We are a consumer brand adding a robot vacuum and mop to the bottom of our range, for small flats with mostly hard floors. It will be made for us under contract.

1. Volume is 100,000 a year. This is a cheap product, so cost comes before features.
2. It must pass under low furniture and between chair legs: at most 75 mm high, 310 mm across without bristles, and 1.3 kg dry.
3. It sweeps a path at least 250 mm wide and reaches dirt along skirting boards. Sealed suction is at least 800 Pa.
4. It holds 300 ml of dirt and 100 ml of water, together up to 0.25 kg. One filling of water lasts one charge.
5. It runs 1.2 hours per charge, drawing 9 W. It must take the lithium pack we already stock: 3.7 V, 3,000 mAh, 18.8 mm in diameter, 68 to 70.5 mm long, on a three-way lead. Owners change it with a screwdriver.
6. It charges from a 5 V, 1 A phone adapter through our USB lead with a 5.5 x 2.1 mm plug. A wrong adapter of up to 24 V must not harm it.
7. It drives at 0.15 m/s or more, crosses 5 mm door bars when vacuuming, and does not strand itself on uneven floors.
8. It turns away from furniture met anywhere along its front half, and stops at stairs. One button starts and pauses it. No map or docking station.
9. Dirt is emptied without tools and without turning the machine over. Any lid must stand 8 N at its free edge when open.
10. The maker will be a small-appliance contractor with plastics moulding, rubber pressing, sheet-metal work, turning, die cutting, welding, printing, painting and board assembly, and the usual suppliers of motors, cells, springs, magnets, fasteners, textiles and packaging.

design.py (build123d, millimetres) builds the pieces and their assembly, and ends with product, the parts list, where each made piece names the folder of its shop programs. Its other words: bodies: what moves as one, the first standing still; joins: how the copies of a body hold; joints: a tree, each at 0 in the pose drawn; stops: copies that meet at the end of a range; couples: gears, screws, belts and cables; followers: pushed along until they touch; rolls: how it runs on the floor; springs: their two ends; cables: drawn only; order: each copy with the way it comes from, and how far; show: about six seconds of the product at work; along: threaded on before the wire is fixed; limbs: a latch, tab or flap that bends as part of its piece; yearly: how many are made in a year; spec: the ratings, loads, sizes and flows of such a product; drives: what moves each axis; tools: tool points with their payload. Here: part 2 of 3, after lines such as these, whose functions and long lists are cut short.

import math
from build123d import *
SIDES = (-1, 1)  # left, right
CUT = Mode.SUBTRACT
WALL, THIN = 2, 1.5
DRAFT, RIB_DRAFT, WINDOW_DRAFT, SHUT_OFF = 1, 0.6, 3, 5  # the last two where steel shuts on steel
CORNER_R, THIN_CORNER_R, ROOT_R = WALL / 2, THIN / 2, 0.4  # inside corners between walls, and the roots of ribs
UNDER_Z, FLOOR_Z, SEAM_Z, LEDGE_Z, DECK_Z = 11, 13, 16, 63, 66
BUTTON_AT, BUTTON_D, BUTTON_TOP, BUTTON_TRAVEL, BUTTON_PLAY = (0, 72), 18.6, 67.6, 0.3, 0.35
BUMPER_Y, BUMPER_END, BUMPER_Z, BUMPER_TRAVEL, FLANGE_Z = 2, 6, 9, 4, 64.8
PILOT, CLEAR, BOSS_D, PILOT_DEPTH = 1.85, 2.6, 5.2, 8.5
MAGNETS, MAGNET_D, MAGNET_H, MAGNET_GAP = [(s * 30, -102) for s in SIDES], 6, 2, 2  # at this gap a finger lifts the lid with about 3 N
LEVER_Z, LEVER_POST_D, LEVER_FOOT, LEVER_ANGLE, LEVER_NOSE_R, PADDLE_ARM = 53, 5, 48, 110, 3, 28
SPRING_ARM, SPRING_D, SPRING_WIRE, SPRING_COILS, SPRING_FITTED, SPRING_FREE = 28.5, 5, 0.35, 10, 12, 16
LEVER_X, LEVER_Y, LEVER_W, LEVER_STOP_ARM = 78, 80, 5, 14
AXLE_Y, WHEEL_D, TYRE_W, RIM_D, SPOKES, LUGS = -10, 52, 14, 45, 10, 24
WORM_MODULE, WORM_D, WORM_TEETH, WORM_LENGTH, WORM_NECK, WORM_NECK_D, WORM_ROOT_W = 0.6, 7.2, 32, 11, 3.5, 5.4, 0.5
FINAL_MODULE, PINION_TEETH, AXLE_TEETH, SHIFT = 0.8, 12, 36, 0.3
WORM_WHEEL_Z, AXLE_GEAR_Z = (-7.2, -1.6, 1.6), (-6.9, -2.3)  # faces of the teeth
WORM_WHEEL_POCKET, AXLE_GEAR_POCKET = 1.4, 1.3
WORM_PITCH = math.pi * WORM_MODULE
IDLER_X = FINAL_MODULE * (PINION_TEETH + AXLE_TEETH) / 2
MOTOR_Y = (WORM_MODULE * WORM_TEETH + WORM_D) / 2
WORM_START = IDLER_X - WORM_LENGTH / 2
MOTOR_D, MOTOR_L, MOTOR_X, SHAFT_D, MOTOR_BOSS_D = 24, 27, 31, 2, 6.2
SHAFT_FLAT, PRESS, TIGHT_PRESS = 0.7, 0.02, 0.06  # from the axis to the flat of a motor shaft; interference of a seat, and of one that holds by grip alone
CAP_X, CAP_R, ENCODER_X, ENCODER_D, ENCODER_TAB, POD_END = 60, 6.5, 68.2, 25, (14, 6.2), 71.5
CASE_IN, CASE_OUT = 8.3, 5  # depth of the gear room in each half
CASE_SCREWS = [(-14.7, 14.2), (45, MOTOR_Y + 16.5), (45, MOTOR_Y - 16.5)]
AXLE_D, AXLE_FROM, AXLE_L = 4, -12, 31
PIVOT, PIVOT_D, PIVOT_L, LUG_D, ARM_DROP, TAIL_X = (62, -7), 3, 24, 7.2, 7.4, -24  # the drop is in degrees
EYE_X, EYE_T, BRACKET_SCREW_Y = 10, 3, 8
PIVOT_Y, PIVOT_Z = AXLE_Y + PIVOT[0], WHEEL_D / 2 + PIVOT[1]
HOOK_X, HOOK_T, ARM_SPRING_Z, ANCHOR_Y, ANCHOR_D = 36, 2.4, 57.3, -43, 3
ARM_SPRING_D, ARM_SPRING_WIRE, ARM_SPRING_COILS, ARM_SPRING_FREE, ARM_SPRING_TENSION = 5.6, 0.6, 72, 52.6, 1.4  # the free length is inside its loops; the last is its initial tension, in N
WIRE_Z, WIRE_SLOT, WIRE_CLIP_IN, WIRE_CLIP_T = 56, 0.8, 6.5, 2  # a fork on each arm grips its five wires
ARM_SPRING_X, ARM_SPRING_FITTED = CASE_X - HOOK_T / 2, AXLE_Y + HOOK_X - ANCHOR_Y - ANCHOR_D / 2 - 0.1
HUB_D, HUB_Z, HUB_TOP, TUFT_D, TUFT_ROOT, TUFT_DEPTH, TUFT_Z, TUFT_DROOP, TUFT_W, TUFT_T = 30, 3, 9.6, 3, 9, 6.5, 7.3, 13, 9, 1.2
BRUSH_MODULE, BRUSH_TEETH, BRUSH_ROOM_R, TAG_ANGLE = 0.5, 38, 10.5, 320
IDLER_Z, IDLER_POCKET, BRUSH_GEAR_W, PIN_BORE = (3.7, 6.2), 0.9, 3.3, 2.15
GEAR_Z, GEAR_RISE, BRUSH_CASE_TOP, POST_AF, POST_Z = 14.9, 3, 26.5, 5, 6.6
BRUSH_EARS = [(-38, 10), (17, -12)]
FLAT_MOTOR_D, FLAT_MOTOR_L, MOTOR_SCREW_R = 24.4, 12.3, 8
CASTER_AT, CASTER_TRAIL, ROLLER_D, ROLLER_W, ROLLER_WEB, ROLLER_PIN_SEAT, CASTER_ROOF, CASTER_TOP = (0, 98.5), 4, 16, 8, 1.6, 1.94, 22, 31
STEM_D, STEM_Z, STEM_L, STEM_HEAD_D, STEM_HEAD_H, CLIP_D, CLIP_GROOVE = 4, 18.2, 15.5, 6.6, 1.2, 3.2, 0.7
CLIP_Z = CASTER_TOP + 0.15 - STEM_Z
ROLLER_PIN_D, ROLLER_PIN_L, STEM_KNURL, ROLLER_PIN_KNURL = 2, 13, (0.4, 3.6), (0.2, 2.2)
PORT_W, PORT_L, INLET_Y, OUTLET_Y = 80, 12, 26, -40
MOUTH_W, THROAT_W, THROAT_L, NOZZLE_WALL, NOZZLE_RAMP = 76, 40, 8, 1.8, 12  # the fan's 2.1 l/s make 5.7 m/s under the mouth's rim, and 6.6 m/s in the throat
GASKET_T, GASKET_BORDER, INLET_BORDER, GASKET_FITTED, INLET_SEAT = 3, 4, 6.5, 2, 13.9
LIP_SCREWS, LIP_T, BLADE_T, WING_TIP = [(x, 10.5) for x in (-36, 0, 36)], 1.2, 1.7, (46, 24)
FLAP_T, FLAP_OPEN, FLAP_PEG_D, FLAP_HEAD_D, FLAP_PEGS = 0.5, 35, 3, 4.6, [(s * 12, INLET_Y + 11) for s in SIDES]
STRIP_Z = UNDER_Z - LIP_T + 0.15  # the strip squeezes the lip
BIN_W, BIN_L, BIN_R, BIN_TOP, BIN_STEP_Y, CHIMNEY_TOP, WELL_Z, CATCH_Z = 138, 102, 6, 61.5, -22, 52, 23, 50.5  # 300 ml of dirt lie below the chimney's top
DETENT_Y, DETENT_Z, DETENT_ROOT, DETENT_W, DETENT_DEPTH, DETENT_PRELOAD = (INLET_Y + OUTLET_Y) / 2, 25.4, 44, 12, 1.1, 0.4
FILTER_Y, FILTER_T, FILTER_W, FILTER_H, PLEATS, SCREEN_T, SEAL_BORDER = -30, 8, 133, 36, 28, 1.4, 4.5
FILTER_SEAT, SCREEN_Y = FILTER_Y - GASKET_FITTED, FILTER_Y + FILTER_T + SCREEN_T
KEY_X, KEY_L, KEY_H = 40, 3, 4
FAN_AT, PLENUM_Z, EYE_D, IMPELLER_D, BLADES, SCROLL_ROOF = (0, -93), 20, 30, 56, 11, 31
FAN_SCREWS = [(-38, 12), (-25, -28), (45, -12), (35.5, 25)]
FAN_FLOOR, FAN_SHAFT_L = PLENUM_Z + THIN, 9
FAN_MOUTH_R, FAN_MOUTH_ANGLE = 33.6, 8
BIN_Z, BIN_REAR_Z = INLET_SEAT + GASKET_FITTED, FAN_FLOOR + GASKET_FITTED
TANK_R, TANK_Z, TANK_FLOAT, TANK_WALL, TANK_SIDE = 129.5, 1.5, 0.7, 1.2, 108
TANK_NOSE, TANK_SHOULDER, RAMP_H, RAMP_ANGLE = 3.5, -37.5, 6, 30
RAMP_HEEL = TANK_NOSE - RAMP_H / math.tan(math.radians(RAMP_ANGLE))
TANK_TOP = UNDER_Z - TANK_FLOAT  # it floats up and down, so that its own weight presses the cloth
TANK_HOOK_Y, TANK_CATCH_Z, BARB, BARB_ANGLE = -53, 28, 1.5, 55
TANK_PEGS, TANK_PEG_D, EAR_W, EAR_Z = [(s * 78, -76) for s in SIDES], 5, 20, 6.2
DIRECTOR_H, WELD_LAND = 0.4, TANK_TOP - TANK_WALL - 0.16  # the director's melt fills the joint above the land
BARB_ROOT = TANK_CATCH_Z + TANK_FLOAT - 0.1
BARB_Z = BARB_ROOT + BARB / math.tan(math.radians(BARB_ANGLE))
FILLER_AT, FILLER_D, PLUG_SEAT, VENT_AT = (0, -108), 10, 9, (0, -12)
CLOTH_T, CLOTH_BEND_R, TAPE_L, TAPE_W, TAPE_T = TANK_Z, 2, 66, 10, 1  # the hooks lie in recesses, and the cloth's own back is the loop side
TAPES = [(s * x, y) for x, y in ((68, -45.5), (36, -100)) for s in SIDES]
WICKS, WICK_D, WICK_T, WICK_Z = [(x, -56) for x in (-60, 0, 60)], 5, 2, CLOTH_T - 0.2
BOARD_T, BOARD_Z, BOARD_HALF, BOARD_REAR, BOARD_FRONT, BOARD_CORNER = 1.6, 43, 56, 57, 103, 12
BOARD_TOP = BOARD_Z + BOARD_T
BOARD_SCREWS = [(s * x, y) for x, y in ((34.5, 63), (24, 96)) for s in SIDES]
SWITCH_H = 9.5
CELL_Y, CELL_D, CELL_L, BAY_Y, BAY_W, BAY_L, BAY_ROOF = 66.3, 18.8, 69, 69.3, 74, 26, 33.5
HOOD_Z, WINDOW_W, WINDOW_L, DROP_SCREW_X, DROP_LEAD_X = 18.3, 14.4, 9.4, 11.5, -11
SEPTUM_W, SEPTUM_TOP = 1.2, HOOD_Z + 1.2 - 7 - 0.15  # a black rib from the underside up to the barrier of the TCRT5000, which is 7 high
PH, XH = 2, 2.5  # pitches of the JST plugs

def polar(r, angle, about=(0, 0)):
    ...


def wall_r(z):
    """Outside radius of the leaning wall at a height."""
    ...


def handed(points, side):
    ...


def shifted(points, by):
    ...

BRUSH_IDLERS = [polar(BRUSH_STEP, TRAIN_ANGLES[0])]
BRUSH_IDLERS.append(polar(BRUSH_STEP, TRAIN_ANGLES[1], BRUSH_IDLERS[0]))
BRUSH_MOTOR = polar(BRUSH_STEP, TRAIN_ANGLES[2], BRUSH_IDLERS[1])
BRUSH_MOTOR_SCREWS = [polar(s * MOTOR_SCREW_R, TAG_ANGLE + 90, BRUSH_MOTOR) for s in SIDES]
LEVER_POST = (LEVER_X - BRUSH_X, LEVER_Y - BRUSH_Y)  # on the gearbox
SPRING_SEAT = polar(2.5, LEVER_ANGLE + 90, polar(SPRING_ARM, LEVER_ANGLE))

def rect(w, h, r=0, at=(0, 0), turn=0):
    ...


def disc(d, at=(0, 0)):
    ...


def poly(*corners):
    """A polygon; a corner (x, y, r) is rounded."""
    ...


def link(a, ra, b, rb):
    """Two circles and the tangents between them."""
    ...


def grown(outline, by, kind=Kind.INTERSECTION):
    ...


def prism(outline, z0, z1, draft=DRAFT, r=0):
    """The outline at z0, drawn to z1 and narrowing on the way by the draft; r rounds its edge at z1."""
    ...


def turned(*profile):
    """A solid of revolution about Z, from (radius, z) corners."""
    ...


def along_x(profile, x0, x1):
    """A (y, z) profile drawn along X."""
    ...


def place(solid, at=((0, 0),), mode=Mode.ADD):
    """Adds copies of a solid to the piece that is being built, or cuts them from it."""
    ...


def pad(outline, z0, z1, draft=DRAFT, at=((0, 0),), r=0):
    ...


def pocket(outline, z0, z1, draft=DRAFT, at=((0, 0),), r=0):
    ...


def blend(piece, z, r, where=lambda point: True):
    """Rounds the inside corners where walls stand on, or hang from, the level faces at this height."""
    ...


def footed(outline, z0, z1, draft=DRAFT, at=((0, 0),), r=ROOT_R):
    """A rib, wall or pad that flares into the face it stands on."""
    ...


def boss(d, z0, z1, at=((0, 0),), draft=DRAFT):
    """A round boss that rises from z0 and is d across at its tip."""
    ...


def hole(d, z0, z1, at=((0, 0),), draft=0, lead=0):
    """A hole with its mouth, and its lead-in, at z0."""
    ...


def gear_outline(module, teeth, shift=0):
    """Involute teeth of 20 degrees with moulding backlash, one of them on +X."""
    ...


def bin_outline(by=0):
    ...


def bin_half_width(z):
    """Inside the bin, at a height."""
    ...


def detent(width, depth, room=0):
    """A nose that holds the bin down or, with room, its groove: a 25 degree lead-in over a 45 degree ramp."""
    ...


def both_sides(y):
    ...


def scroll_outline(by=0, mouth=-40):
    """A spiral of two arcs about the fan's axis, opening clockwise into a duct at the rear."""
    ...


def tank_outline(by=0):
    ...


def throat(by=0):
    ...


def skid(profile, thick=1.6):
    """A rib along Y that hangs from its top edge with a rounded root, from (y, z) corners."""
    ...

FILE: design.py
def make_brush_case(side):
    room = train_room(side)
    idlers, ears = handed(BRUSH_IDLERS, side), handed(BRUSH_EARS, side)
    floor = FLOOR_Z + THIN
    with BuildPart() as case:
        pad(train_room(side, THIN), BRUSH_CASE_TOP, FLOOR_Z, r=THIN_CORNER_R + THIN)
        pad(brush_ears(side), BRUSH_CASE_TOP, BRUSH_CASE_TOP - THIN, 0)
        boss(10, FLOOR_Z, HUB_TOP + 0.3)
        pocket(room, BRUSH_CASE_TOP, floor, r=THIN_CORNER_R)
        boss(9.5, floor, GEAR_Z)
        hole(7.25, GEAR_Z, HUB_TOP, lead=0.3)
        for k, at in enumerate(idlers):
            top = GEAR_Z + k * GEAR_RISE - 0.1
            boss(4.4, floor, top, [at])
            hole(2 - PRESS, top, FLOOR_Z + 2 * k, [at])
        hole(CLEAR, BRUSH_CASE_TOP, BRUSH_CASE_TOP - THIN, ears)
    return case.part


def train_room(side, by=0):
    """The room of a brush gear train, in plan."""
    under_post, under_screw = (LEVER_POST[0] / 2, LEVER_POST[1] / 2), polar(2, TAG_ANGLE - 90, BRUSH_MOTOR)
    return grown(poly(*handed([under_post, (0, 0), *BRUSH_IDLERS, under_screw], side)), BRUSH_ROOM_R + by, Kind.ARC)


def brush_ears(side):
    far, post, first, second = handed([BRUSH_IDLERS[1], LEVER_POST, *BRUSH_EARS], side)
    return link(far, 7, first, 3.2) + link(post, 5, second, 3.2)


def spring_place(side):
    """From the spring's seat on the lever, along its own Z, about the lever's pivot."""
    (x, y), (dx, dy) = handed([SPRING_SEAT, polar(1, LEVER_ANGLE + 90)], side)
    return Plane((x, y, LEVER_Z + WALL / 2), (-dy, dx, 0), (dx, dy, 0)).location


def make_brush_cover(side):
    """Carries the brush motor, and the pivot, rest stop and spring seat of a bumper lever."""
    under, top = BRUSH_CASE_TOP, BRUSH_CASE_TOP + WALL
    idlers, motor = handed(BRUSH_IDLERS, side), handed([BRUSH_MOTOR], side)
    post_top = LEVER_Z + WALL + 0.25
    on_lever = [(0, 0), polar(SPRING_FITTED, LEVER_ANGLE + 90, SPRING_SEAT), polar(LEVER_W / 2 + 2.26, LEVER_ANGLE - 90, polar(LEVER_STOP_ARM, LEVER_ANGLE))]
    post, spring_end, stop = handed(shifted(on_lever, LEVER_POST), side)
    seat = Pos(*spring_end) * Rot(0, 0, 90 + side * (LEVER_ANGLE - 180))
    cradle = LEVER_Z + WALL / 2 - 2
    with BuildPart() as cover:
        pad(train_room(side, THIN) + brush_ears(side) + disc(FLAT_MOTOR_D + 3.6, *motor) + disc(13, spring_end) + disc(7, stop), under, top, 0)
        pad(train_room(side, -0.15) - train_room(side, -1.2), under, under - 1.2, 0)
        hole(CLEAR, top, under, handed(BRUSH_EARS, side))
        hole(4.8, top, top - 0.5, handed(BRUSH_EARS, side))
        # Spring seat: a channel with two ledges for the spring to lie on
        pad(rect(6.4, 9, 0.5, (0.9, 0)), top, LEVER_Z + 4, RIB_DRAFT, [seat])
        pocket(rect(8, SPRING_D + 0.5, at=(3.95, 0)), LEVER_Z + 4, cradle, RIB_DRAFT, [seat])
        pocket(rect(8, 3.2, at=(4.1, 0)), cradle, top, RIB_DRAFT, [seat])
        # The lever rests against a rib, so that it never follows the bumper out
        pad(rect(5, 2, at=stop, turn=side * (LEVER_ANGLE - 90)), top, LEVER_Z + WALL, RIB_DRAFT)
        # Motor seat
        boss(FLAT_MOTOR_D + 2.8, top, top + 2.5, motor)
        hole(FLAT_MOTOR_D + 0.3, top + 3, top, motor)
        hole(MOTOR_BOSS_D + 0.2, top, under, motor)
        hole(2.3, top, under, handed(BRUSH_MOTOR_SCREWS, side))
        # Upper bearings of the gears
        for k, at in enumerate(idlers):
            tip = GEAR_Z + k * GEAR_RISE + 6.5
            boss(4.6, under, tip, [at])
            hole(2.05, tip, FLOOR_Z + 2 * k + 12.1, [at])
        boss(7, under, GEAR_Z + 6.8)
        hole(4.3, GEAR_Z + 6.8, under, draft=RIB_DRAFT, lead=0.3)
        # The lever's post, cored from below
        boss(7.4, top, LEVER_FOOT, [post])
        boss(LEVER_POST_D - 0.1, LEVER_FOOT, post_top, [post], RIB_DRAFT)
        hole(4.2, under, LEVER_FOOT - 3, [post], RIB_DRAFT)
        hole(PILOT, post_top, post_top - PILOT_DEPTH, [post], lead=0.3)
    return cover.part


def make_insulator():
    """Covers the brush motor's can under the main board."""
    with BuildPart() as film:
        pad(disc(FLAT_MOTOR_D - 1) - disc(7), 0, 0.5, 0)
    return film.part


def make_brush_gear():
    """The output gear with its journals and the square post of the brush."""
    top = GEAR_Z + BRUSH_GEAR_W
    with BuildPart() as gear:
        pad(gear_outline(BRUSH_MODULE, BRUSH_TEETH, -SHIFT), GEAR_Z, top, 0)
        pocket(disc(14.4) - disc(8), top, top - 1.4, 0)
        boss(6.95, GEAR_Z, HUB_TOP, draft=RIB_DRAFT)
        pad(rect(POST_AF, POST_AF, 1.2), HUB_TOP, POST_Z, 0)
        boss(4.8, top, GEAR_Z + 6.6)
        boss(4, GEAR_Z + 6.6, GEAR_Z + 10.6, draft=RIB_DRAFT)
        hole(PILOT, POST_Z, GEAR_Z + 10.6, lead=0.3)
    return gear.part


def make_brush_idler():
    step, high = IDLER_Z
    with BuildPart() as gear:
        pad(gear_outline(BRUSH_MODULE, PINION_TEETH, SHIFT), 0, step, 0)
        pad(gear_outline(BRUSH_MODULE, BRUSH_TEETH, -SHIFT), step, high, 0)
        pocket(disc(14.4) - disc(5.5), high, high - IDLER_POCKET, 0)
        boss(4.6, high, high + 0.15)
        hole(PIN_BORE, high + 0.15, 0, lead=0.2)
    return gear.part


def shaft_seat(mouth, end, play):
    """A seat for the flatted end of a motor's shaft."""
    pocket(disc(SHAFT_D + play) - rect(2, 2, at=(SHAFT_FLAT + 1 + max(play, 0), 0)), mouth, end, 0)
    hole(SHAFT_D + play, mouth, mouth + math.copysign(0.5, end - mouth), lead=0.2)


def make_brush_pinion():
    with BuildPart() as gear:
        pad(gear_outline(BRUSH_MODULE, PINION_TEETH, SHIFT), 0, 4, 0)
        shaft_seat(4, 0, -TIGHT_PRESS)
    return gear.part


def lever_nose():
    """The middle of the lever's nose, where it touches the inside of the bumper."""
    way, pivot = Vector(*polar(1, LEVER_ANGLE)), Vector(LEVER_X, LEVER_Y - BUMPER_Y)
    r = wall_r(LEVER_Z + WALL) - WALL - LEVER_NOSE_R - 0.01
    return polar(math.sqrt(pivot.dot(way) ** 2 + r * r - pivot.dot(pivot)) - pivot.dot(way), LEVER_ANGLE)


def make_bumper_lever(side):
    """Coloured with carbon black, so that its paddle stops infrared."""
    nose, seat, spigot = handed([lever_nose(), SPRING_SEAT, polar(1.5, LEVER_ANGLE + 90, SPRING_SEAT)], side)
    paddle, top = (-side * PADDLE_ARM, 0), LEVER_Z + WALL
    turn = side * (LEVER_ANGLE - 90)
    with BuildPart() as lever:
        arm = rect(LEVER_W, math.hypot(*nose), at=(nose[0] / 2, nose[1] / 2), turn=turn) + disc(2 * LEVER_NOSE_R, nose)
        pad(arm + disc(9) + link((0, 0), 4, (paddle[0], -0.6), 2.6) + rect(7, 3.6, 0.8, spigot, turn), LEVER_Z, top, 0)
        boss(8.2, LEVER_Z, LEVER_FOOT + 0.1)
        pad(rect(1.3, 3.6, at=(paddle[0], -0.6)), LEVER_Z, BOARD_TOP + 2.2)
        hole(LEVER_POST_D + 0.3, LEVER_FOOT + 0.1, top, lead=0.3)
    return lever.part


def make_lever_spring():
    with BuildPart() as spring:
        boss(SPRING_D, 0, SPRING_FITTED, draft=0)
        hole(SPRING_D - 2 * SPRING_WIRE, 0, SPRING_FITTED)
    return spring.part


# ---------------------------------------------------------------- wheel modules


def gear_room(by=0):
    """Side view of the room for the worm and the gears."""
    outline = link((0, 0), 15.9 + by, (IDLER_X, 0), 10.9 + by)
    return outline + rect(MOTOR_X - 3 + 2 * by, 11 + 2 * by, 2 + by, (MOTOR_X / 2 - 0.2, MOTOR_Y - 0.3))


def about_motor(*profile):
    """A solid of revolution about the wheel motor's axis, from (radius, x) corners."""
    return Pos(0, MOTOR_Y) * Rot(0, 90, 0) * turned(*profile)


def pod_room():
    """Motor cradle, tail stop, encoder room and the groove of the encoder board."""
    r, tail, board = MOTOR_D / 2, MOTOR_X + MOTOR_L, ENCODER_D / 2 + 0.1
    room = about_motor(
        (0, MOTOR_X - 3), (MOTOR_BOSS_D / 2 + 0.05, MOTOR_X - 3), (MOTOR_BOSS_D / 2 + 0.05, MOTOR_X - 0.2), (r, MOTOR_X - 0.02, 0.7),
        (r, tail + 0.05, 0.4), (r - 1.5, tail + 0.1), (r - 1.5, tail + 1.3), (r - 0.2, tail + 1.4, THIN_CORNER_R), (r - 0.2, ENCODER_X - 0.1), (board, ENCODER_X - 0.07),
        (board, ENCODER_X + BOARD_T + 0.07), (r - 1, ENCODER_X + BOARD_T + 0.1), (r - 1, POD_END + 2), (0, POD_END + 2))
    return room & prism(rect(2 * (POD_END + 1), 200), 0, r + 1, SHUT_OFF)


def lead_window():
    """The opening over the motor's tags, which also keys the encoder board."""
    return prism(rect(17, 12, at=(MOTOR_X + MOTOR_L + 3.6, MOTOR_Y + 14.5)), 0, WIRE_CLIP_IN, WINDOW_DRAFT)


def wire_fork(by=0):
    return rect(13.4 + 2 * by, WIRE_SLOT + 2.4 + 2 * by, 0.5 + by, (ENCODER_X + 5.7, WIRE_Z - WHEEL_D / 2))


def wire_clip():
    """Side view of the fork that grips the wires, on a stem beside the lead window."""
    slot = WIRE_Z - WHEEL_D / 2
    stem = poly((ENCODER_X - 1, MOTOR_Y + 9), (ENCODER_X + 1.5, MOTOR_Y + 9), (ENCODER_X + 1.5, slot), (ENCODER_X - 1, slot))
    return stem + wire_fork() - rect(12, WIRE_SLOT, at=(ENCODER_X + 8, slot))


def tail_radius():
    """The arm's tail lands on the chassis at the end of the drop."""
    drop = math.radians(ARM_DROP)
    return PIVOT_Z + (TAIL_X - PIVOT[0]) * math.sin(drop) - PIVOT[1] * math.cos(drop) - FLOOR_Z


def case_half(depth, outer):
    """One half of the wheel case, with its joint on z = 0 and its back toward +Z."""
    r = MOTOR_D / 2 + WALL
    thrust = 2 if outer else CASE_IN - 0.3
    with BuildPart() as half:
        pad(gear_room(WALL), 0, depth + WALL, r=WALL)
        place(about_motor((0, MOTOR_X - 2.1), (r, MOTOR_X - 1.7), (r, POD_END - 0.4), (0, POD_END)) & prism(rect(200, 200), 0, 20, 0))
        for at, to in zip(CASE_SCREWS, ((0, 0), (CASE_SCREWS[1][0], MOTOR_Y), (CASE_SCREWS[2][0], MOTOR_Y))):
            pad(link(at, 2.9, polar(5, math.degrees(math.atan2(to[1] - at[1], to[0] - at[0])), at), 2.8), 0, WALL if outer else 7.8)
        # The pivot's lug under the motor, the tail, and the spring's hook
        pad(disc(LUG_D, PIVOT) + rect(3, 9, at=(PIVOT[0], PIVOT[1] + 5.5)), 0, EYE_X - EYE_T / 2 - 0.2, RIB_DRAFT)
        pad(link((TAIL_X, 0), tail_radius(), (-16, 1), tail_radius()), 0, 3, 0)
        if outer:
            boss(8, depth + WALL, depth + WALL + 2.5)
        else:
            root, loop = MOTOR_Y + r - 1, ARM_SPRING_Z - WHEEL_D / 2
            pad(poly(*shifted([(0, root), (3, root), (3, loop + 0.6), (4.2, loop + 1.4), (3.4, loop + 2.6), (0, loop + 2.6)], (HOOK_X, 0))), 0, HOOK_T, 0)
            pad(wire_clip(), WIRE_CLIP_IN, WIRE_CLIP_IN + WIRE_CLIP_T, 0)
            boss(7.4, depth + WALL, -AXLE_FROM + 1.7)
            boss(5, depth + WALL, 12, [(IDLER_X, 0)])
        pocket(gear_room(), 0, depth, r=CORNER_R)
        place(pod_room(), mode=CUT)
        place(lead_window(), mode=CUT)
        # Bearings of the axle and seats of the idler's pin
        boss(7.4, depth, thrust)
        boss(4.8, depth, 2 if outer else 7.4, [(IDLER_X, 0)])
        hole(AXLE_D + (0.32 if outer else 0.26), thrust, 10 if outer else -AXLE_FROM + 0.3, draft=RIB_DRAFT, lead=0.3)
        hole(2.03, 1, 5.7 if outer else 10.5, [(IDLER_X, 0)])
        # The joint is lapped round the gears
        lap = lambda by: (gear_room(by) - gear_room(0 if not outer else -1)) & rect(60, 60, at=(IDLER_X - 30, 0))
        if outer:
            pocket(Pos(0.2, 0) * lap(1.1), 0, 1.1, 0)
            hole(CLEAR, 0, WALL, CASE_SCREWS)
        else:
            pad(lap(0.95), 0, -1, 0)
            hole(PILOT + 0.06, 0, 6.6, CASE_SCREWS, RIB_DRAFT, 0.3)
        hole(PIVOT_D + 0.1, EYE_X - EYE_T / 2 - 0.2, 0, [PIVOT], lead=0.3)
    return half.part


def make_inner_case(side):
    half = case_half(CASE_IN, False)
    return half if side < 0 else mirror(half, Plane.XY)


def make_outer_case(side):
    half = case_half(CASE_OUT, True)
    return half if side > 0 else mirror(half, Plane.XY)


def eye_bore():
    return Pos(0, 0, PIVOT_Z) * Rot(0, 90, 0) * prism(disc(PIVOT_D + 0.1), -PIVOT_L / 2 - 1, 50, 0)


def make_wheel_bracket():
    """The fork that a wheel module swings in; screwed down from below on the tyre's side, which the floor lifts."""
    top, half = FLOOR_Z + WALL, LUG_D / 2 + 0.4
    screws = [(EYE_X, s * BRACKET_SCREW_Y) for s in SIDES]
    cheek = poly((-half - 0.3, top), (half + 0.3, top), (half, PIVOT_Z + half, 3), (-half, PIVOT_Z + half, 3))
    with BuildPart() as fork:
        pad(rect(PIVOT_L, 2 * half + 2, 1) + rect(6.4, 2 * BRACKET_SCREW_Y + 6.4, 3, (EYE_X, 0)) - rect(4, 2 * half + 1.6, at=(PIVOT_L / 2 + 2, 0)), FLOOR_Z, top, 0)
        for s in SIDES:
            place(along_x(cheek, -20, 20) & prism(rect(EYE_T, 30, at=(s * EYE_X, 0)), top, PIVOT_Z + LUG_D, RIB_DRAFT))
        pad(rect(1.6, 2 * BRACKET_SCREW_Y, at=(EYE_X, 0)), top, PIVOT_Z + 1, RIB_DRAFT)
        boss(BOSS_D, top, FLOOR_Z + 8.2, screws)
        hole(PILOT, FLOOR_Z, FLOOR_Z + 6.8, screws, lead=0.3)
        place(eye_bore(), mode=CUT)
    return fork.part


def make_arm_spring():
    """An extension spring, drawn between the arm's hook and the chassis's peg; its two loops go round these and bear 74 apart"""
    with BuildPart() as spring:
        boss(ARM_SPRING_D, 0, ARM_SPRING_FITTED, draft=0)
        hole(ARM_SPRING_D - 2 * ARM_SPRING_WIRE, 0, ARM_SPRING_FITTED)
    return spring.part


def make_worm():
    """Single start, right hand, on the motor's shaft."""
    tip, root = WORM_D / 2 + WORM_MODULE, WORM_D / 2 - 1.25 * WORM_MODULE
    flank, end = (tip + 0.1 - root) * math.tan(math.radians(20)), WORM_LENGTH + WORM_NECK
    gap = poly((root, -WORM_ROOT_W / 2), (tip + 0.1, -WORM_ROOT_W / 2 - flank), (tip + 0.1, WORM_ROOT_W / 2 + flank), (root, WORM_ROOT_W / 2))
    with BuildPart() as turn:
        sweep(Plane.XZ * gap, Wire([Edge.make_helix(WORM_PITCH, WORM_PITCH, WORM_D / 2)]), is_frenet=True)
    with BuildPart() as worm:
        place(turned((SHAFT_D / 2, 0), (tip - 0.5, 0), (tip, 0.5), (tip, WORM_LENGTH), (WORM_NECK_D / 2, WORM_LENGTH), (WORM_NECK_D / 2, end), (SHAFT_D / 2, end)))
        for k in range(-1, 7):
            place(turn.part, [(0, 0, k * WORM_PITCH)], CUT)
    return worm.part


def make_worm_wheel():
    """The worm wheel and the pinion of the final stage in one. The worm's curved flank bears on its straight teeth 0.8 from mid-face."""
    low, step, high = WORM_WHEEL_Z
    with BuildPart() as gear:
        pad(gear_outline(WORM_MODULE, WORM_TEETH), step, high, 0)
        pad(gear_outline(FINAL_MODULE, PINION_TEETH, SHIFT), step, low, 0)
        pocket(disc(14.4) - disc(5.4), high, high - WORM_WHEEL_POCKET, 0)
        boss(4.6, high, high + 0.2)
        hole(PIN_BORE, high + 0.2, low, lead=0.2)
    return gear.part


def make_axle_gear():
    low, high = AXLE_GEAR_Z
    with BuildPart() as gear:
        pad(gear_outline(FINAL_MODULE, AXLE_TEETH, -SHIFT), low, high, 0)
        pocket(disc(22.4) - disc(8), high, high - AXLE_GEAR_POCKET, 0)
        pocket(disc(22.4) - disc(8), low, low + AXLE_GEAR_POCKET, 0)
        boss(7.6, high, 1.8)
        boss(7.6, low, -CASE_IN + 0.5)
        hole(AXLE_D - 0.08, 1.8, -CASE_IN + 0.5, lead=0.3)
    return gear.part


def axle_profile():
    r = AXLE_D / 2
    return [(0, 0), (r - 0.3, 0), (r, 0.5), (r, AXLE_L - 0.5), (r - 0.3, AXLE_L), (0, AXLE_L)]


def make_axle():
    with BuildPart() as axle:
        place(turned(*axle_profile()))
    return axle.part


def tyre_keys(by=0):
    return [Rot(0, 0, 360 * k / SPOKES) * rect(2 + by, 2 + by, at=(RIM_D / 2 - 0.2, 0)) for k in range(SPOKES)]


def make_wheel_hub():
    """Closed outside, spoked toward the gear case."""
    half, r = TYRE_W / 2, RIM_D / 2
    with BuildPart() as hub:
        boss(RIM_D - 0.2, half, -half, draft=RIB_DRAFT)
        spokes = Sketch() + [rect(RIM_D, 1.2, turn=360 * k / SPOKES) for k in range(SPOKES // 2)]
        pocket(disc(RIM_D - 4), -half, -half + 2.2)
        pocket(disc(RIM_D - 4.1) - disc(8) - spokes, -half + 2.2, half - THIN, RIB_DRAFT)
        hole(AXLE_D + 0.8, -half + 2.2, -3.1, draft=DRAFT)
        hole(AXLE_D - 0.08, -3.1, 3.5, lead=0.3)
        hole(AXLE_D - 0.08, 3.5, half - THIN, draft=3)
        pocket(Sketch() + tyre_keys(0.2), -half, half - 2.5, RIB_DRAFT)
        hole(12, half, half - 0.4)
    return hub.part


def make_tyre():
    """Staggered lugs; keys inside take the drive from the hub."""
    half, r = TYRE_W / 2, WHEEL_D / 2
    with BuildPart() as tyre:
        place(turned((RIM_D / 2 - 0.6, -half), (r - 0.9, -half), (r - 0.1, -half + 1), (r, 0), (r - 0.1, half - 1), (r - 0.9, half), (RIM_D / 2 - 0.45, half)))
        pad(Sketch() + tyre_keys(), -half, half - 2.7, RIB_DRAFT)
        for side in SIDES:
            pocket(rect(2.6, 2.4, at=(r, 0)), side * half, 0, at=[Rot(0, 0, 360 * (k + 0.5 + side / 4) / LUGS) for k in range(LUGS)])
    return tyre.part


def make_encoder_cap():
    """Six fins pass through the interrupter's beam."""
    fin = (disc(2 * CAP_R + 1) - disc(2 * CAP_R - 1.2)) & poly((0, 0), polar(12, -15), polar(12, 15))
    with BuildPart() as cap:
        boss(2 * CAP_R + 1.1, 0, 1.3, draft=0)
        boss(3.9, 1.3, 2.6)
        pad(fin, 1.3, 6, RIB_DRAFT, [Rot(0, 0, a) for a in range(0, 360, 60)])
        hole(SHAFT_D - PRESS, 0, 2.6, lead=0.2)
    return cap.part

def make_encoder_board():
    tip, half = ENCODER_TAB
    with BuildPart() as board:
        pad(disc(ENCODER_D) + rect(tip, 2 * half, at=(tip / 2, 0)), 0, BOARD_T, 0)
    return board.part


# ---------------------------------------------------------------- caster


def make_caster_fork():
    axle = ROLLER_D / 2
    cheek = poly((-7, STEM_Z), (-CASTER_TRAIL - 3, axle - 2.6, 2.5), (-CASTER_TRAIL + 3, axle - 2.6, 2.5), (6, STEM_Z))
    with BuildPart() as fork:
        boss(22, STEM_Z, STEM_Z + 1.6)
        boss(STEM_D + 3.6, STEM_Z, CASTER_ROOF)
        for side in SIDES:
            plan = prism(rect(2.6, 20, at=(side * (ROLLER_W / 2 + 1.4), 0)), STEM_Z, 4, RIB_DRAFT)
            place(along_x(cheek, -10, 10) & plan)
        hole(STEM_D - 0.08, STEM_Z, CASTER_ROOF, lead=0.2)
        hole(ROLLER_PIN_SEAT, -10, 10, [Pos(0, -CASTER_TRAIL, axle) * Rot(0, 90, 0)])
    return fork.part


def make_caster_roller():
    r, half, web = ROLLER_D / 2, ROLLER_W / 2, ROLLER_WEB / 2
    with BuildPart() as roller:
        place(turned((1.1, -half), (2.5, -half), (2.6, -web), (r - 2.3, -web), (r - 2.2, -half + 0.3), (r + 1, -half + 0.3), (r + 1, half - 0.3), (r - 2.2, half - 0.3), (r - 2.3, web), (2.6, web), (2.5, half), (1.1, half)))
        Sphere(r, mode=Mode.INTERSECT)
    return roller.part


def make_caster_stem():
    """Its shank and the top of the fork's boss go in with silicone grease, which ABS bears."""
    r, groove = STEM_D / 2, CLIP_Z
    with BuildPart() as stem:
        place(turned((0, -STEM_HEAD_H), (STEM_HEAD_D / 2, -STEM_HEAD_H, 0.3), (STEM_HEAD_D / 2, 0), (r, 0), (r, groove), (CLIP_D / 2, groove), (CLIP_D / 2, groove + CLIP_GROOVE), (r, groove + CLIP_GROOVE), (r, STEM_L - 0.3), (r - 0.3, STEM_L), (0, STEM_L)))
    return stem.part


def roller_pin_profile():
    r = ROLLER_PIN_D / 2
    return [(0, -0.7), (r + 0.4, -0.7), (r + 0.6, -0.5), (r + 0.6, 0), (r, 0), (r, ROLLER_PIN_L - 0.3), (r - 0.2, ROLLER_PIN_L), (0, ROLLER_PIN_L)]


def make_roller_pin():
    with BuildPart() as pin:
        place(turned(*roller_pin_profile()))
    return pin.part


# ---------------------------------------------------------------- air path


def ahead_of_mouth():
    return Rot(0, 0, FAN_MOUTH_ANGLE) * rect(200, 200, at=(0, 100 - FAN_MOUTH_R))


def fan_ears():
    return Sketch() + [link(at, 3.2, (at[0] * 0.75, at[1] * 0.75), 5) for at in FAN_SCREWS]


def make_fan_plate():
    """Roofs the plenum and floors the scroll; about the fan's axis."""
    port = OUTLET_Y - FAN_AT[1]
    half, front = PORT_W / 2 + GASKET_BORDER + 1, port + PORT_L / 2 + GASKET_BORDER + 1
    with BuildPart() as plate:
        pad((scroll_outline(THIN) & ahead_of_mouth()) + fan_ears() + poly((-half, front, 3), (half, front, 3), (half, 36, 8), (35, 0), (-28, 0), (-half, 36, 8)), PLENUM_Z, FAN_FLOOR, 0)
        pocket(rect(PORT_W, PORT_L, 3, (0, port)), FAN_FLOOR, PLENUM_Z, 0)
        hole(EYE_D, PLENUM_Z, FAN_FLOOR, lead=0.7)
        hole(CLEAR, FAN_FLOOR, PLENUM_Z, FAN_SCREWS)
    return plate.part


def scroll_room():
    return prism(scroll_outline(0, -45), FAN_FLOOR, SCROLL_ROOF, r=THIN_CORNER_R)


def scroll_mouth():
    """All that lies ahead of the duct's mouth, which is turned toward the wall and leans."""
    return prism(ahead_of_mouth(), FAN_FLOOR, SCROLL_ROOF + 10, SHUT_OFF)


def make_fan_scroll():
    top = SCROLL_ROOF + THIN
    with BuildPart() as scroll:
        pad(scroll_outline(THIN), FAN_FLOOR, top, r=THIN)
        pad(fan_ears(), FAN_FLOOR, FAN_FLOOR + THIN, 0)
        boss(MOTOR_D + 3, top, top + 3)
        blend(scroll, top, THIN_CORNER_R)
        place(scroll_mouth(), mode=Mode.INTERSECT)
        place(scroll_room(), mode=CUT)
        pocket(rect(18, 12, 2, (30, -27)), top, SCROLL_ROOF, 0)  # lets the air turn up to the grille
        hole(MOTOR_D + 0.3, top + 3, top)
        hole(MOTOR_BOSS_D + 0.2, top, SCROLL_ROOF)
        hole(2.3, top, SCROLL_ROOF, [(s * MOTOR_SCREW_R, 0) for s in SIDES])
        hole(CLEAR, FAN_FLOOR + THIN, FAN_FLOOR, FAN_SCREWS)
    return scroll.part


def make_impeller():
    """Backward-curved blades hang from a dished back plate. It is pressed on until the shaft meets the floor of its bore."""
    r, low, top = IMPELLER_D / 2, FAN_FLOOR + 0.7, SCROLL_ROOF - 0.7
    under, shaft_tip = top - 1.3, SCROLL_ROOF + THIN - FAN_SHAFT_L
    with BuildSketch() as blade:
        SlotArc(Edge.make_three_point_arc(polar(EYE_D / 2 + 0.5, 0), polar(21.5, 22), polar(r - 0.8, 42)), 1.3)
    with BuildPart() as impeller:
        place(turned((0, top - 1.4), (11, top - 1.4), (13.5, top), (r, top), (r, under), (14, under), (11.4, under - 1.4), (4.5, under - 1.4), (2.8, under - 3), (2.6, shaft_tip - 1.2), (0, shaft_tip - 1.2)))
        pad(blade.sketch, under, low, DRAFT, [Rot(0, 0, 360 * k / BLADES) for k in range(BLADES)])
        shaft_seat(top - 1.4, shaft_tip, -TIGHT_PRESS)
    return impeller.part


def make_gasket():
    """Soft open-cell polyurethane, 5 kPa when squeezed by a third: with the inlet gasket it pushes the bin up with 7.5 N."""
    with BuildPart() as gasket:
        pad(rect(PORT_W + 2 * GASKET_BORDER, PORT_L + 2 * GASKET_BORDER, 3 + GASKET_BORDER) - rect(PORT_W, PORT_L, 3), 0, GASKET_T, 0)
    return gasket.part


def make_inlet_gasket():
    """Of the same foam, and about the same area, as the gasket at the outlet."""
    with BuildPart() as gasket:
        pad(throat(INLET_BORDER) - throat(), 0, GASKET_T, 0)
    return gasket.part


def blade_line(back=0):
    """The front of the blade, or a line behind it: close behind the nozzle, and swept forward at each side."""
    right = [(MOUTH_W / 2 + NOZZLE_WALL + ROOT_R, INLET_Y - THROAT_L / 2 - NOZZLE_WALL - ROOT_R - back), (WING_TIP[0], WING_TIP[1] - back * 1.15)]
    return handed(right, -1)[::-1] + right


def lip_outline(back):
    rear = LIP_SCREWS[0][1] - 5
    return poly(*blade_line(back), (WING_TIP[0], rear, 1), (-WING_TIP[0], rear, 1))


def make_inlet_lip():
    """A soft blade that wipes the floor behind the nozzle; its wings gather what the brushes bring."""
    under = UNDER_Z - LIP_T
    with BuildPart() as lip:
        pad(lip_outline(0), UNDER_Z, under, 0)
        pad(poly(*blade_line(), *blade_line(BLADE_T)[::-1]), under, 0, 3)
        hole(BOSS_D + 0.3, UNDER_Z, under, LIP_SCREWS)
    return lip.part


def make_lip_strip():
    y, top, low = LIP_SCREWS[0][1], STRIP_Z, INLET_SEAT - 9.8
    with BuildPart() as strip:
        pad(lip_outline(BLADE_T + 0.4), top, top - THIN, 0)
        boss(BOSS_D - 0.2, top, UNDER_Z, LIP_SCREWS)
        boss(BOSS_D - 0.4, top - THIN, low, LIP_SCREWS)
        pad(rect(2 * LIP_SCREWS[2][0], 1.3, at=(0, y)), top - THIN, low + 3, 0)
        place(skid([(-5, top - THIN), (-1, low), (1, low), (7.2, top - THIN)], 1.4), LIP_SCREWS)  # the bosses ride over sills
        hole(PILOT, UNDER_Z, low + 1.2, LIP_SCREWS, lead=0.3)
    return strip.part


def lug_chamfer():
    """Spreads a strap of the cover as it comes down: 1 mm at 30 degrees."""
    edge = BIN_W / 2 + 0.1
    return Plane.XZ * prism(poly((edge, BIN_TOP), (edge + 1.5, BIN_TOP), polar(3, -60, (edge, BIN_TOP))), -5, 5, 0)


def stepped_tub(inset):
    """The bin's outside or, inset by its wall, its room."""
    with BuildPart() as tub:
        pad(bin_outline(-inset), BIN_TOP, BIN_Z + inset)
        pocket(rect(160, 60, at=(0, BIN_STEP_Y + inset - 30)), BIN_Z, BIN_REAR_Z + inset, r=THIN_CORNER_R + inset)
        below = tub.faces().filter_by(lambda face: face.normal_at().Z < -0.1 or face.center().Z < BIN_REAR_Z + inset).edges()
        fillet([edge for edge in below if below.count(edge) == 1 or edge.center().Z < BIN_Z + inset + 0.1], THIN_CORNER_R + THIN - inset)
    return tub.part


def on_bin_wall(rib):
    """An upright rib with a strip of the bin's side wall, and its two roots rounded."""
    box = rib.bounding_box()
    with BuildPart() as strip:
        pad(rect(12, 5, at=(box.center().X, box.center().Y)), box.min.Z, box.max.Z, 0)
        pocket(bin_outline(-THIN), BIN_TOP, BIN_Z)
        add(rib)
        upright = strip.edges().filter_by(lambda edge: edge.length > box.size.Z - 1 and abs(abs(edge.center().X) - bin_half_width(edge.center().Z)) < 0.05)
        fillet(upright.sort_by_distance(box.center())[:2], ROOT_R)
    return strip.part


def make_bin(staked=True):
    """Half a litre in all: a dust room with an inlet chimney, and a filter room on the step behind it."""
    floor, step = BIN_Z + THIN, BIN_REAR_Z + THIN
    with BuildPart() as dust_bin:
        add(stepped_tub(0))
        pad(rect(2.9, 8, at=(0, 0)), BIN_TOP, CATCH_Z, RIB_DRAFT, [(s * (BIN_W / 2 - 0.35), 0) for s in SIDES])
        place(lug_chamfer(), both_sides(0), CUT)
        place(stepped_tub(THIN), mode=CUT)
        # The flap lies on the chimney and two ribs, under the heat-staked heads of two pegs
        pad(throat(THIN + 0.2), floor, CHIMNEY_TOP, RIB_DRAFT)
        pad(link((0, 0), FLAP_PEG_D / 2 + 0.45, (0, -6.3), 0.8) + link((0, 0), FLAP_PEG_D / 2 + 0.45, (0, 2.7), 0.8), floor, CHIMNEY_TOP, RIB_DRAFT, FLAP_PEGS)
        upright = dust_bin.edges().filter_by(lambda edge: abs(edge.tangent_at(0.5).Z) > 0.9 and edge.length > 20)
        fillet([edge for x, _ in FLAP_PEGS for edge in upright.sort_by_distance((x, INLET_Y + THROAT_L / 2 + THIN, CHIMNEY_TOP))[:2]], THIN_CORNER_R)
        blend(dust_bin, floor, THIN_CORNER_R)
        flap = CHIMNEY_TOP + FLAP_T
        boss(FLAP_PEG_D - 0.1, CHIMNEY_TOP, flap, FLAP_PEGS, RIB_DRAFT)
        boss(FLAP_HEAD_D if staked else FLAP_PEG_D - 0.1, flap, flap + (0.8 if staked else 2), FLAP_PEGS, 0)
        pocket(throat(0.2), BIN_Z, CHIMNEY_TOP, RIB_DRAFT)
        pocket(rect(PORT_W, PORT_L, 3, (0, OUTLET_Y)), step, BIN_REAR_Z, 0)
        # A sill and two jambs seat the filter's seal, and three ribs press the screen toward them; their faces have no draft
        pad(rect(FILTER_W - 8, THIN, at=(0, FILTER_SEAT - THIN / 2)), step, step + SEAL_BORDER, RIB_DRAFT)
        blend(dust_bin, step, ROOT_R)
        jambs = [prism(rect(7, 2.3, at=(s * (FILTER_W / 2 - 1.3), FILTER_SEAT - 0.65)), step, BIN_TOP, RIB_DRAFT) for s in SIDES]
        jambs += [prism(rect(5, 2.3, at=(s * FILTER_W / 2, SCREEN_Y + 0.65)), floor, BIN_TOP - 4, RIB_DRAFT) for s in SIDES]
        slot = prism(rect(160, SCREEN_Y - FILTER_SEAT, at=(0, (SCREEN_Y + FILTER_SEAT) / 2)), BIN_Z, BIN_TOP, 0)
        add([on_bin_wall(jamb - slot) & stepped_tub(THIN / 2) for jamb in jambs])
        place(prism(rect(1.7, 5, at=(0, SCREEN_Y + 2)), floor, BIN_TOP - 4, RIB_DRAFT) - slot)
        pocket(bin_outline(0.3 - THIN), BIN_TOP, BIN_TOP - 0.6, 30)  # leads the cover's lip in
        pad(rect(1.5, KEY_L, at=(KEY_X, FILTER_Y + FILTER_T - KEY_L / 2)), step, step + KEY_H)  # the filter fits over this key one way only
        # Grooves for the tongues of the well, with the wall thickened behind them
        pad(rect(2, 15, at=(bin_half_width(floor), 0)), floor, DETENT_Z + 6, at=both_sides(DETENT_Y))
        place(detent(DETENT_W - 1, DETENT_DEPTH, DETENT_PRELOAD * 1.6), both_sides(DETENT_Y), CUT)
    return dust_bin.part


def make_inlet_flap():
    """Thin rubber that the air lifts, and that shuts the chimney when the fan stops."""
    back, front = INLET_Y - THROAT_L / 2 - THIN, FLAP_PEGS[0][1] + 4.6
    with BuildPart() as flap:
        pad(rect(THROAT_W + 2 * THIN, front - back, 3, (0, (front + back) / 2)), 0, FLAP_T, 0)
        hole(FLAP_PEG_D, 0, FLAP_T, FLAP_PEGS)
    return flap.part


def strap_window():
    return along_x(rect(8.6, BIN_TOP - CATCH_Z + 0.1, at=(0, (BIN_TOP + CATCH_Z - 0.1) / 2)), BIN_W / 2 + 0.15, 100)


def make_bin_cover():
    """Two finger wells form the handle; a strap at each end snaps over the bin's lug, and has a tab for a fingertip."""
    top, strap = BIN_TOP + THIN, BIN_W / 2 + 0.15
    wells = [(s * 11.5, -1.5) for s in SIDES]  # far enough behind the flap to let the air out
    with BuildPart() as cover:
        pad(bin_outline() + rect(2 * strap + 2.6, 14), BIN_TOP, top, 0)
        pad(bin_outline(-THIN - 0.2) - bin_outline(-THIN - 1.4) - rect(160, 16.2, at=(0, SCREEN_Y - 6.9)), BIN_TOP, BIN_TOP - 2.5, 0)
        # A rib completes the filter's seat; its toe slides down behind the foam and squeezes it
        heel = BIN_TOP - SEAL_BORDER - 0.5
        seat = poly((FILTER_SEAT, BIN_TOP), (FILTER_SEAT - 0.05, heel), (FILTER_SEAT - 1.5, heel - 4), (FILTER_SEAT - 2, heel - 4), (FILTER_SEAT - 2.1, BIN_TOP))
        place(along_x(seat, -BIN_W / 2, BIN_W / 2) & prism(rect(FILTER_W - 2 * SEAL_BORDER - 0.3, 20, at=(0, FILTER_SEAT)), BIN_TOP, heel - 5, RIB_DRAFT))
        blend(cover, BIN_TOP, ROOT_R)
        footed(rect(BIN_W - 2 * THIN - 2, 1.25), BIN_TOP, BIN_TOP - 6, RIB_DRAFT, [(0, y) for y in (-9, 6)])
        footed(rect(19, 28, 4.5), BIN_TOP, BIN_TOP - 9, 3, wells, THIN_CORNER_R)
        pocket(rect(16, 25, 3), top, BIN_TOP - 7.5, 3, wells, THIN)
        side_view = poly((strap, BIN_TOP), (strap + 1.3, BIN_TOP), (strap + 1.3, CATCH_Z - 1.5), (strap + 3, CATCH_Z - 1.5), (strap + 3, CATCH_Z - 2.8), (strap + 0.7, CATCH_Z - 2.8), (strap + 0.12, CATCH_Z - 1.4))
        loop = (Plane.XZ * prism(side_view, -7, 7, 0)) - strap_window()
        place(loop, [Rot(0, 0, a) for a in (0, 180)])
    return cover.part


def screen_wedge():
    """The bevel that leads the screen's lower edge in."""
    return along_x(poly((0, 0), (2.4, 0), (0, 0.8)), -BIN_W / 2, BIN_W / 2)


def make_screen():
    """Holds back hair and fluff ahead of the filter."""
    high = BIN_TOP - BIN_REAR_Z - THIN - 0.2
    foot, head = bin_half_width(BIN_TOP - high) - ROOT_R, bin_half_width(BIN_TOP) - ROOT_R
    with BuildPart() as screen:
        pad(poly((-foot, 0, 1), (foot, 0, 1), (head, high), (-head, high)), 0, SCREEN_T, 0)
        place(screen_wedge(), mode=CUT)
        pocket(rect(1.6, 9), 0, SCREEN_T, 0, [(3 * i, high / 2 + 10.6 * j) for i in range(-20, 21) for j in (-1, 0, 1)])
    return screen.part


def make_filter():
    """Pleated H10 paper in a card frame, with a flange behind for its seal and a notch in front for the bin's key."""
    step = (FILTER_W - 2) / PLEATS / 2
    folds = [(1 - FILTER_W / 2 + k * step, 0.8 + (FILTER_T - 2) * (k % 2)) for k in range(2 * PLEATS + 1)]
    with BuildPart() as cassette:
        pad(rect(FILTER_W, FILTER_T, at=(0, FILTER_T / 2)), 0, FILTER_H, 0)
        chamfer(cassette.edges().filter_by(Axis.Y), 0.5)
        pocket(rect(FILTER_W - 2, FILTER_T, at=(0, FILTER_T / 2 + 0.5)), 1, FILTER_H - 1, 0)
        pocket(rect(FILTER_W - 2 * SEAL_BORDER, 2), SEAL_BORDER, FILTER_H - SEAL_BORDER, 0)
        pad(poly(*folds, *shifted(folds, (0, 0.9))[::-1]), 1, FILTER_H - 1, 0)
        pad(rect(5, KEY_L + 1.5, at=(KEY_X, FILTER_T - (KEY_L + 1.5) / 2)), 0, KEY_H + 1.5, 0)
        pocket(rect(3, 2 * KEY_L + 1, at=(KEY_X, FILTER_T)), 0, KEY_H + 0.5, 0)
    return cassette.part


def make_filter_seal():
    with BuildPart() as seal:
        pad(rect(FILTER_W, FILTER_H, 0.5) - rect(FILTER_W - 2 * SEAL_BORDER, FILTER_H - 2 * SEAL_BORDER, 1), 0, GASKET_T, 0)
    return seal.part


# ---------------------------------------------------------------- mop


def ramp(by=0):
    """A frame at the heel of the tank's nose ramp, with Y up the slope; by moves it into the tank."""
    return Pos(0, RAMP_HEEL, TANK_Z) * Rot(RAMP_ANGLE, 0, 0) * Pos(0, 0, by)


def make_tank_tray(welded=True):
    """Its nose is a ramp. As moulded, its rim carries an energy director, which the weld melts flat."""
    floor, rim, shoulder = TANK_Z + TANK_WALL, TANK_TOP - TANK_WALL, WICK_Z + WICK_T
    under_ramp = prism(rect(200, 40), 0, -20, 0)
    with BuildPart() as tray:
        pad(tank_outline(), rim, TANK_Z, r=THIN)
        place(under_ramp, [ramp()], CUT)
        place(prism(tank_outline(-TANK_WALL), rim, floor, r=THIN_CORNER_R) - ramp(TANK_WALL) * under_ramp, mode=CUT)
        footed(rect(TAPE_L + 1 + 2 * TANK_WALL, TAPE_W + 1 + 2 * TANK_WALL, 1.7), floor, floor + TAPE_T, at=TAPES)
        pocket(rect(TAPE_L + 1, TAPE_W + 1, 0.5), TANK_Z, TANK_Z + TAPE_T, at=TAPES, r=ROOT_R)
        footed(rect(1.1, 22), floor, rim, at=[(x, y) for x in (-35, 35) for y in (-25, -80)])
        boss(WICK_D + 1.6, floor, shoulder + 0.7, WICKS)
        hole(WICK_D - 0.6, TANK_Z, shoulder, WICKS)
        hole(3, shoulder, shoulder + 0.7, WICKS)
        if not welded:
            pocket(tank_outline(0.5) - tank_outline(-TANK_WALL - 0.5), rim, WELD_LAND, 0)
            tip = WELD_LAND + DIRECTOR_H
            place(prism(tank_outline(-0.25), WELD_LAND, tip, 30) - prism(tank_outline(-0.72), tip, WELD_LAND, 30))
    return tray.part


def ear_line():
    """The upper face of the ear beside each hook, as (x, z) corners."""
    return [(TANK_SIDE + 0.9, TANK_TOP), (TANK_SIDE + 3.4, EAR_Z), (TANK_SIDE + 14, EAR_Z)]


def make_tank_top():
    """Two pegs locate the tank under the chassis and two hooks hold it; each lets go at a pull of 14 N on the ear beside it."""
    under, x = TANK_TOP - TANK_WALL, TANK_SIDE
    hook = poly((x - 1.7, TANK_TOP), (x, TANK_TOP), (x, BARB_ROOT), (x + BARB, BARB_Z), (x + BARB - 0.1, BARB_Z + 0.5), (x - 0.3, BARB_Z + 4.5), (x - 1.1, BARB_Z + 4.5))
    ear = poly((x - 1, TANK_TOP), *ear_line(), (x + 14, EAR_Z - TANK_WALL), (x + 2.7, EAR_Z - TANK_WALL), (x + 0.2, under), (x - 1, under))
    peg = turned((0, TANK_TOP), (TANK_PEG_D / 2, TANK_TOP), (TANK_PEG_D / 2 - 0.05, FLOOR_Z + 1), (TANK_PEG_D / 2 - 1, FLOOR_Z + 3), (0, FLOOR_Z + 3))
    with BuildPart() as top:
        pad(tank_outline(), under, TANK_TOP, 0)
        pad(tank_outline(-TANK_WALL - 0.1) - tank_outline(-TANK_WALL - 1.1), under, under - 0.8, 0)
        place(Plane.XZ * prism(hook, -5, 5, 0), both_sides(TANK_HOOK_Y))
        for at in both_sides(TANK_HOOK_Y):
            place((at * (Plane.XZ * prism(ear, -EAR_W / 2, EAR_W / 2, 0))) & prism(disc(2 * TANK_R + 3), TANK_TOP, 0))
        place(peg & prism(rect(1.3, 8) + rect(8, 1.3), TANK_TOP, FLOOR_Z + 4, RIB_DRAFT), TANK_PEGS)
        pad(link((0, 0), FILLER_D / 2 + 3.7, (0, 15), 5.7), under, PLUG_SEAT - TANK_WALL, at=[FILLER_AT])
        boss(FILLER_D + 2.4, under, PLUG_SEAT - 2.6, [FILLER_AT])
        pocket(link((0, 0), FILLER_D / 2 + 2.5, (0, 15), 4.5), TANK_TOP, PLUG_SEAT, at=[FILLER_AT])
        hole(FILLER_D, PLUG_SEAT, PLUG_SEAT - 2.6, [FILLER_AT])
        hole(1, TANK_TOP, under, [VENT_AT])
    return top.part


def make_tank_plug():
    """A bead catches under the filler's neck, and a tab pulls it out."""
    r, seat = FILLER_D / 2 + 0.3, PLUG_SEAT
    with BuildPart() as plug:
        pad(link((0, 0), r + 1.7, (0, 11), 3), seat, seat + 1.2, 0)
        place(turned((r, seat), (r, seat - 2.7), (r + 0.2, seat - 3), (r - 0.7, seat - 4), (r - 1.8, seat - 4), (r - 1.9, seat)))
    return plug.part


def make_wick():
    with BuildPart() as wick:
        boss(WICK_D, 0, WICK_T, draft=0)
    return wick.part


def cloth_bend():
    """Where the cloth starts to turn up over the tape on the ramp, and how long that bend is in the flat."""
    angle = math.radians(RAMP_ANGLE)
    return RAMP_HEEL + TAPE_T / math.sin(angle) - CLOTH_BEND_R * math.tan(angle / 2), angle * (CLOTH_BEND_R + CLOTH_T / 2)


def make_cloth(flat=False):
    """Microfibre on a loop backing. Its leading edge wraps up the tank's ramp, clear of the floor."""
    start, length = cloth_bend()
    centre = CLOTH_T + CLOTH_BEND_R
    blank = prism(tank_outline(), 0, CLOTH_T, 0)
    nose = blank & prism(rect(300, 40, at=(0, start + length + 20)), -1, 5, 0)
    with BuildPart() as cloth:
        add(blank)
        if not flat:
            pocket(rect(300, 40, at=(0, start + 20)), 0, CLOTH_T, 0)
            revolve(cloth.faces().sort_by(Axis.Y)[-1], Axis((0, start, centre), (1, 0, 0)), RAMP_ANGLE)
            place(nose, [Pos(0, start, centre) * Rot(RAMP_ANGLE, 0, 0) * Pos(0, -start - length, -centre)])
    return cloth.part


def make_tape():
    with BuildPart() as tape:
        pad(rect(TAPE_L, TAPE_W), 0, TAPE_T, 0)
    return tape.part


# ---------------------------------------------------------------- boards and bought parts


def board_corners():
    right = [(BOARD_HALF, BOARD_REAR), (BOARD_HALF, BOARD_FRONT - BOARD_CORNER), (BOARD_HALF - BOARD_CORNER, BOARD_FRONT)]
    return right + handed(right, -1)[::-1]


def make_main_board():
    with BuildPart() as board:
        pad(poly(*board_corners()), 0, BOARD_T, 0)
        hole(2.7, 0, BOARD_T, BOARD_SCREWS)
    return board.part


def drop_corners():
    return [(DROP_LEAD_X - 2.5, -5.5), (DROP_SCREW_X + 3.3, -5.5), (DROP_SCREW_X + 3.3, 5.5), (DROP_LEAD_X - 2.5, 5.5)]


def make_drop_board():
    with BuildPart() as board:
        pad(poly(*drop_corners()), 0, BOARD_T, 0)
        hole(2.7, 0, BOARD_T, [(DROP_SCREW_X, 0)])
        hole(2.5, 0, BOARD_T, [(0, s * 1.9) for s in SIDES])  # for the clips of the TCRT5000
    return board.part


def window_room():
    return prism(rect(WINDOW_W - 2.3, WINDOW_L - 2.3, 0.5), HOOD_Z + 1.2, UNDER_Z + 1.2)


def make_drop_window():
    """One pane for the emitter and one for the detector, either side of the chassis's black rib."""
    with BuildPart() as window:
        pad(rect(WINDOW_W + 2.4, WINDOW_L + 2.4, 2.4), HOOD_Z, HOOD_Z + 1.2, 0)
        pad(rect(WINDOW_W, WINDOW_L, 1.5), HOOD_Z, UNDER_Z)
        place(window_room(), mode=CUT)
        pocket(rect(SEPTUM_W + 0.3, WINDOW_L + 2), UNDER_Z, SEPTUM_TOP + 0.3)
    return window.part


def motor_tags(d, length):
    """Where the two solder tags end, beside the motor's tail."""
    return [(d / 2 + 2.5, s * 3.5, -length + 1.5) for s in SIDES]


def make_motor(d, length, tapped):
    """The can, with its front face on z = 0."""
    r = d / 2
    with BuildPart() as can:
        place(turned((1.05, 1.5), (MOTOR_BOSS_D / 2, 1.5), (MOTOR_BOSS_D / 2, 0), (r, 0, 0.8), (r, -length, 0.4), (3.2, -length), (3.2, -length - 1), (1.05, -length - 1)))
        for x, y, z in motor_tags(d, length):
            pad(rect(5, 2, at=(x - 2.5, y)), z - 0.2, z + 0.2, 0)
        if tapped:
            hole(2, 0, -3.5, [(0, s * MOTOR_SCREW_R) for s in SIDES])
        else:
            pad(rect(4, 12.5, at=(r - 1, 0)), -length, -length + 3, 0)  # the terminal block keys it in its case
    return can.part


def make_motor_shaft(front, rear):
    with BuildPart() as shaft:
        boss(SHAFT_D, -rear, front, draft=0)
        pocket(rect(2, 2, at=(SHAFT_FLAT + 1, 0)), front, 2.2, 0)
    return shaft.part


def make_worm_shaft():
    """The wheel motor's shaft, knurled for the worm and for the encoder cap; the knurls are drawn plain"""
    front = MOTOR_X - WORM_START - 1
    with BuildPart() as shaft:
        boss(SHAFT_D, MOTOR_X - CAP_X - 2.4, front, draft=0)
        boss(SHAFT_D + PRESS, front - 10, front - 1, draft=0)
    return shaft.part


def make_battery():
    with BuildPart() as pack:
        place(turned((0, -CELL_L / 2), (CELL_D / 2, -CELL_L / 2, 1), (CELL_D / 2, CELL_L / 2, 1), (0, CELL_L / 2)))
    return pack.part


def make_interrupter():
    """ITR20403."""
    with BuildPart() as fork:
        pad(rect(6.4, 4.2), 0, 5.4, 0)
        pocket(rect(3, 5), 5.4, 1.4, 0)
    return fork.part


def make_tact_switch():
    with BuildPart() as switch:
        pad(rect(6, 6, 0.3), 0, 3.6, 0)
        hole(3.6, 3.6, 1.5)
    return switch.part


def make_tact_plunger():
    with BuildPart() as plunger:
        boss(3.5, 1.5 + BUTTON_TRAVEL, SWITCH_H, draft=0)
    return plunger.part


def socket_size(ways, pitch):
    """Length, width and height of a JST PH or XH header."""
    return ((ways - 1) * pitch + 3.9, 4.5, 6) if pitch == PH else ((ways - 1) * pitch + 4.9, 5.8, 7)


def make_socket(ways, pitch):
    length, width, high = socket_size(ways, pitch)
    with BuildPart() as socket:
        pad(rect(length, width), 0, high, 0)
        pocket(rect(length - 1.2, width - 1.2) + rect(1.6, 2, at=(0, width / 2)), high, 1.6, 0)
    return socket.part


def make_coupling():
    """The wire-to-wire housing at the end of the battery lead, which takes an XH plug."""
    length, width, _ = socket_size(3, XH)
    with BuildPart() as housing:
        add(make_socket(3, XH))
        pad(rect(length - 1, width - 1), 0, -8, 0)
    return housing.part


def make_plug(ways, pitch):
    length, width, high = socket_size(ways, pitch)
    with BuildPart() as plug:
        pad(rect(length - 1.16, width - 1.16) + rect(1.5, 1.2, at=(0, width / 2 - 0.6)), 1.6, high, 0)
        pad(rect(length - 0.2, width - 0.6), high, high + 1.8, 0)
    return plug.part


def make_tapping_screw(d, length):
    head, high = 1.9 * d, 0.83 * d
    with BuildPart() as screw:
        place(turned((0, -length), (0.1 * d, -length), (d / 2, 0.8 * d - length), (d / 2, 0), (head / 2, 0), (head / 2, 0.5 * high), (head / 3, high), (0, high)))
        pocket(rect(d, 0.25 * d) + rect(0.25 * d, d), high, 0.35 * high, 0)
    return screw.part


def make_motor_screw():
    with BuildPart() as screw:
        place(turned((0, -4), (0.75, -4), (1, -3.76), (1, 0), (2, 0), (2, 0.7), (1.2, 1.6), (0, 1.6)))
        pocket(rect(2, 0.5) + rect(0.5, 2), 1.6, 0.6, 0)
    return screw.part


def make_dowel(length, d=2):
    r, chamfer = d / 2, d / 10
    with BuildPart() as pin:
        place(turned((0, 0), (r - chamfer, 0), (r, chamfer), (r, length - chamfer), (r - chamfer, length), (0, length)))
    return pin.part


def make_washer():
    with BuildPart() as washer:
        pad(disc(7) - disc(3.2), 0, 0.5, 0)
    return washer.part


def make_clip():
    with BuildPart() as clip:
        pad(disc(7) - disc(CLIP_D) - poly((0, 1.35), (4, 1.45), (4, -1.45), (0, -1.35)), 0, 0.6, 0)
    return clip.part


def make_magnet():
    with BuildPart() as magnet:
        boss(MAGNET_D, 0, MAGNET_H, draft=0)
    return magnet.part
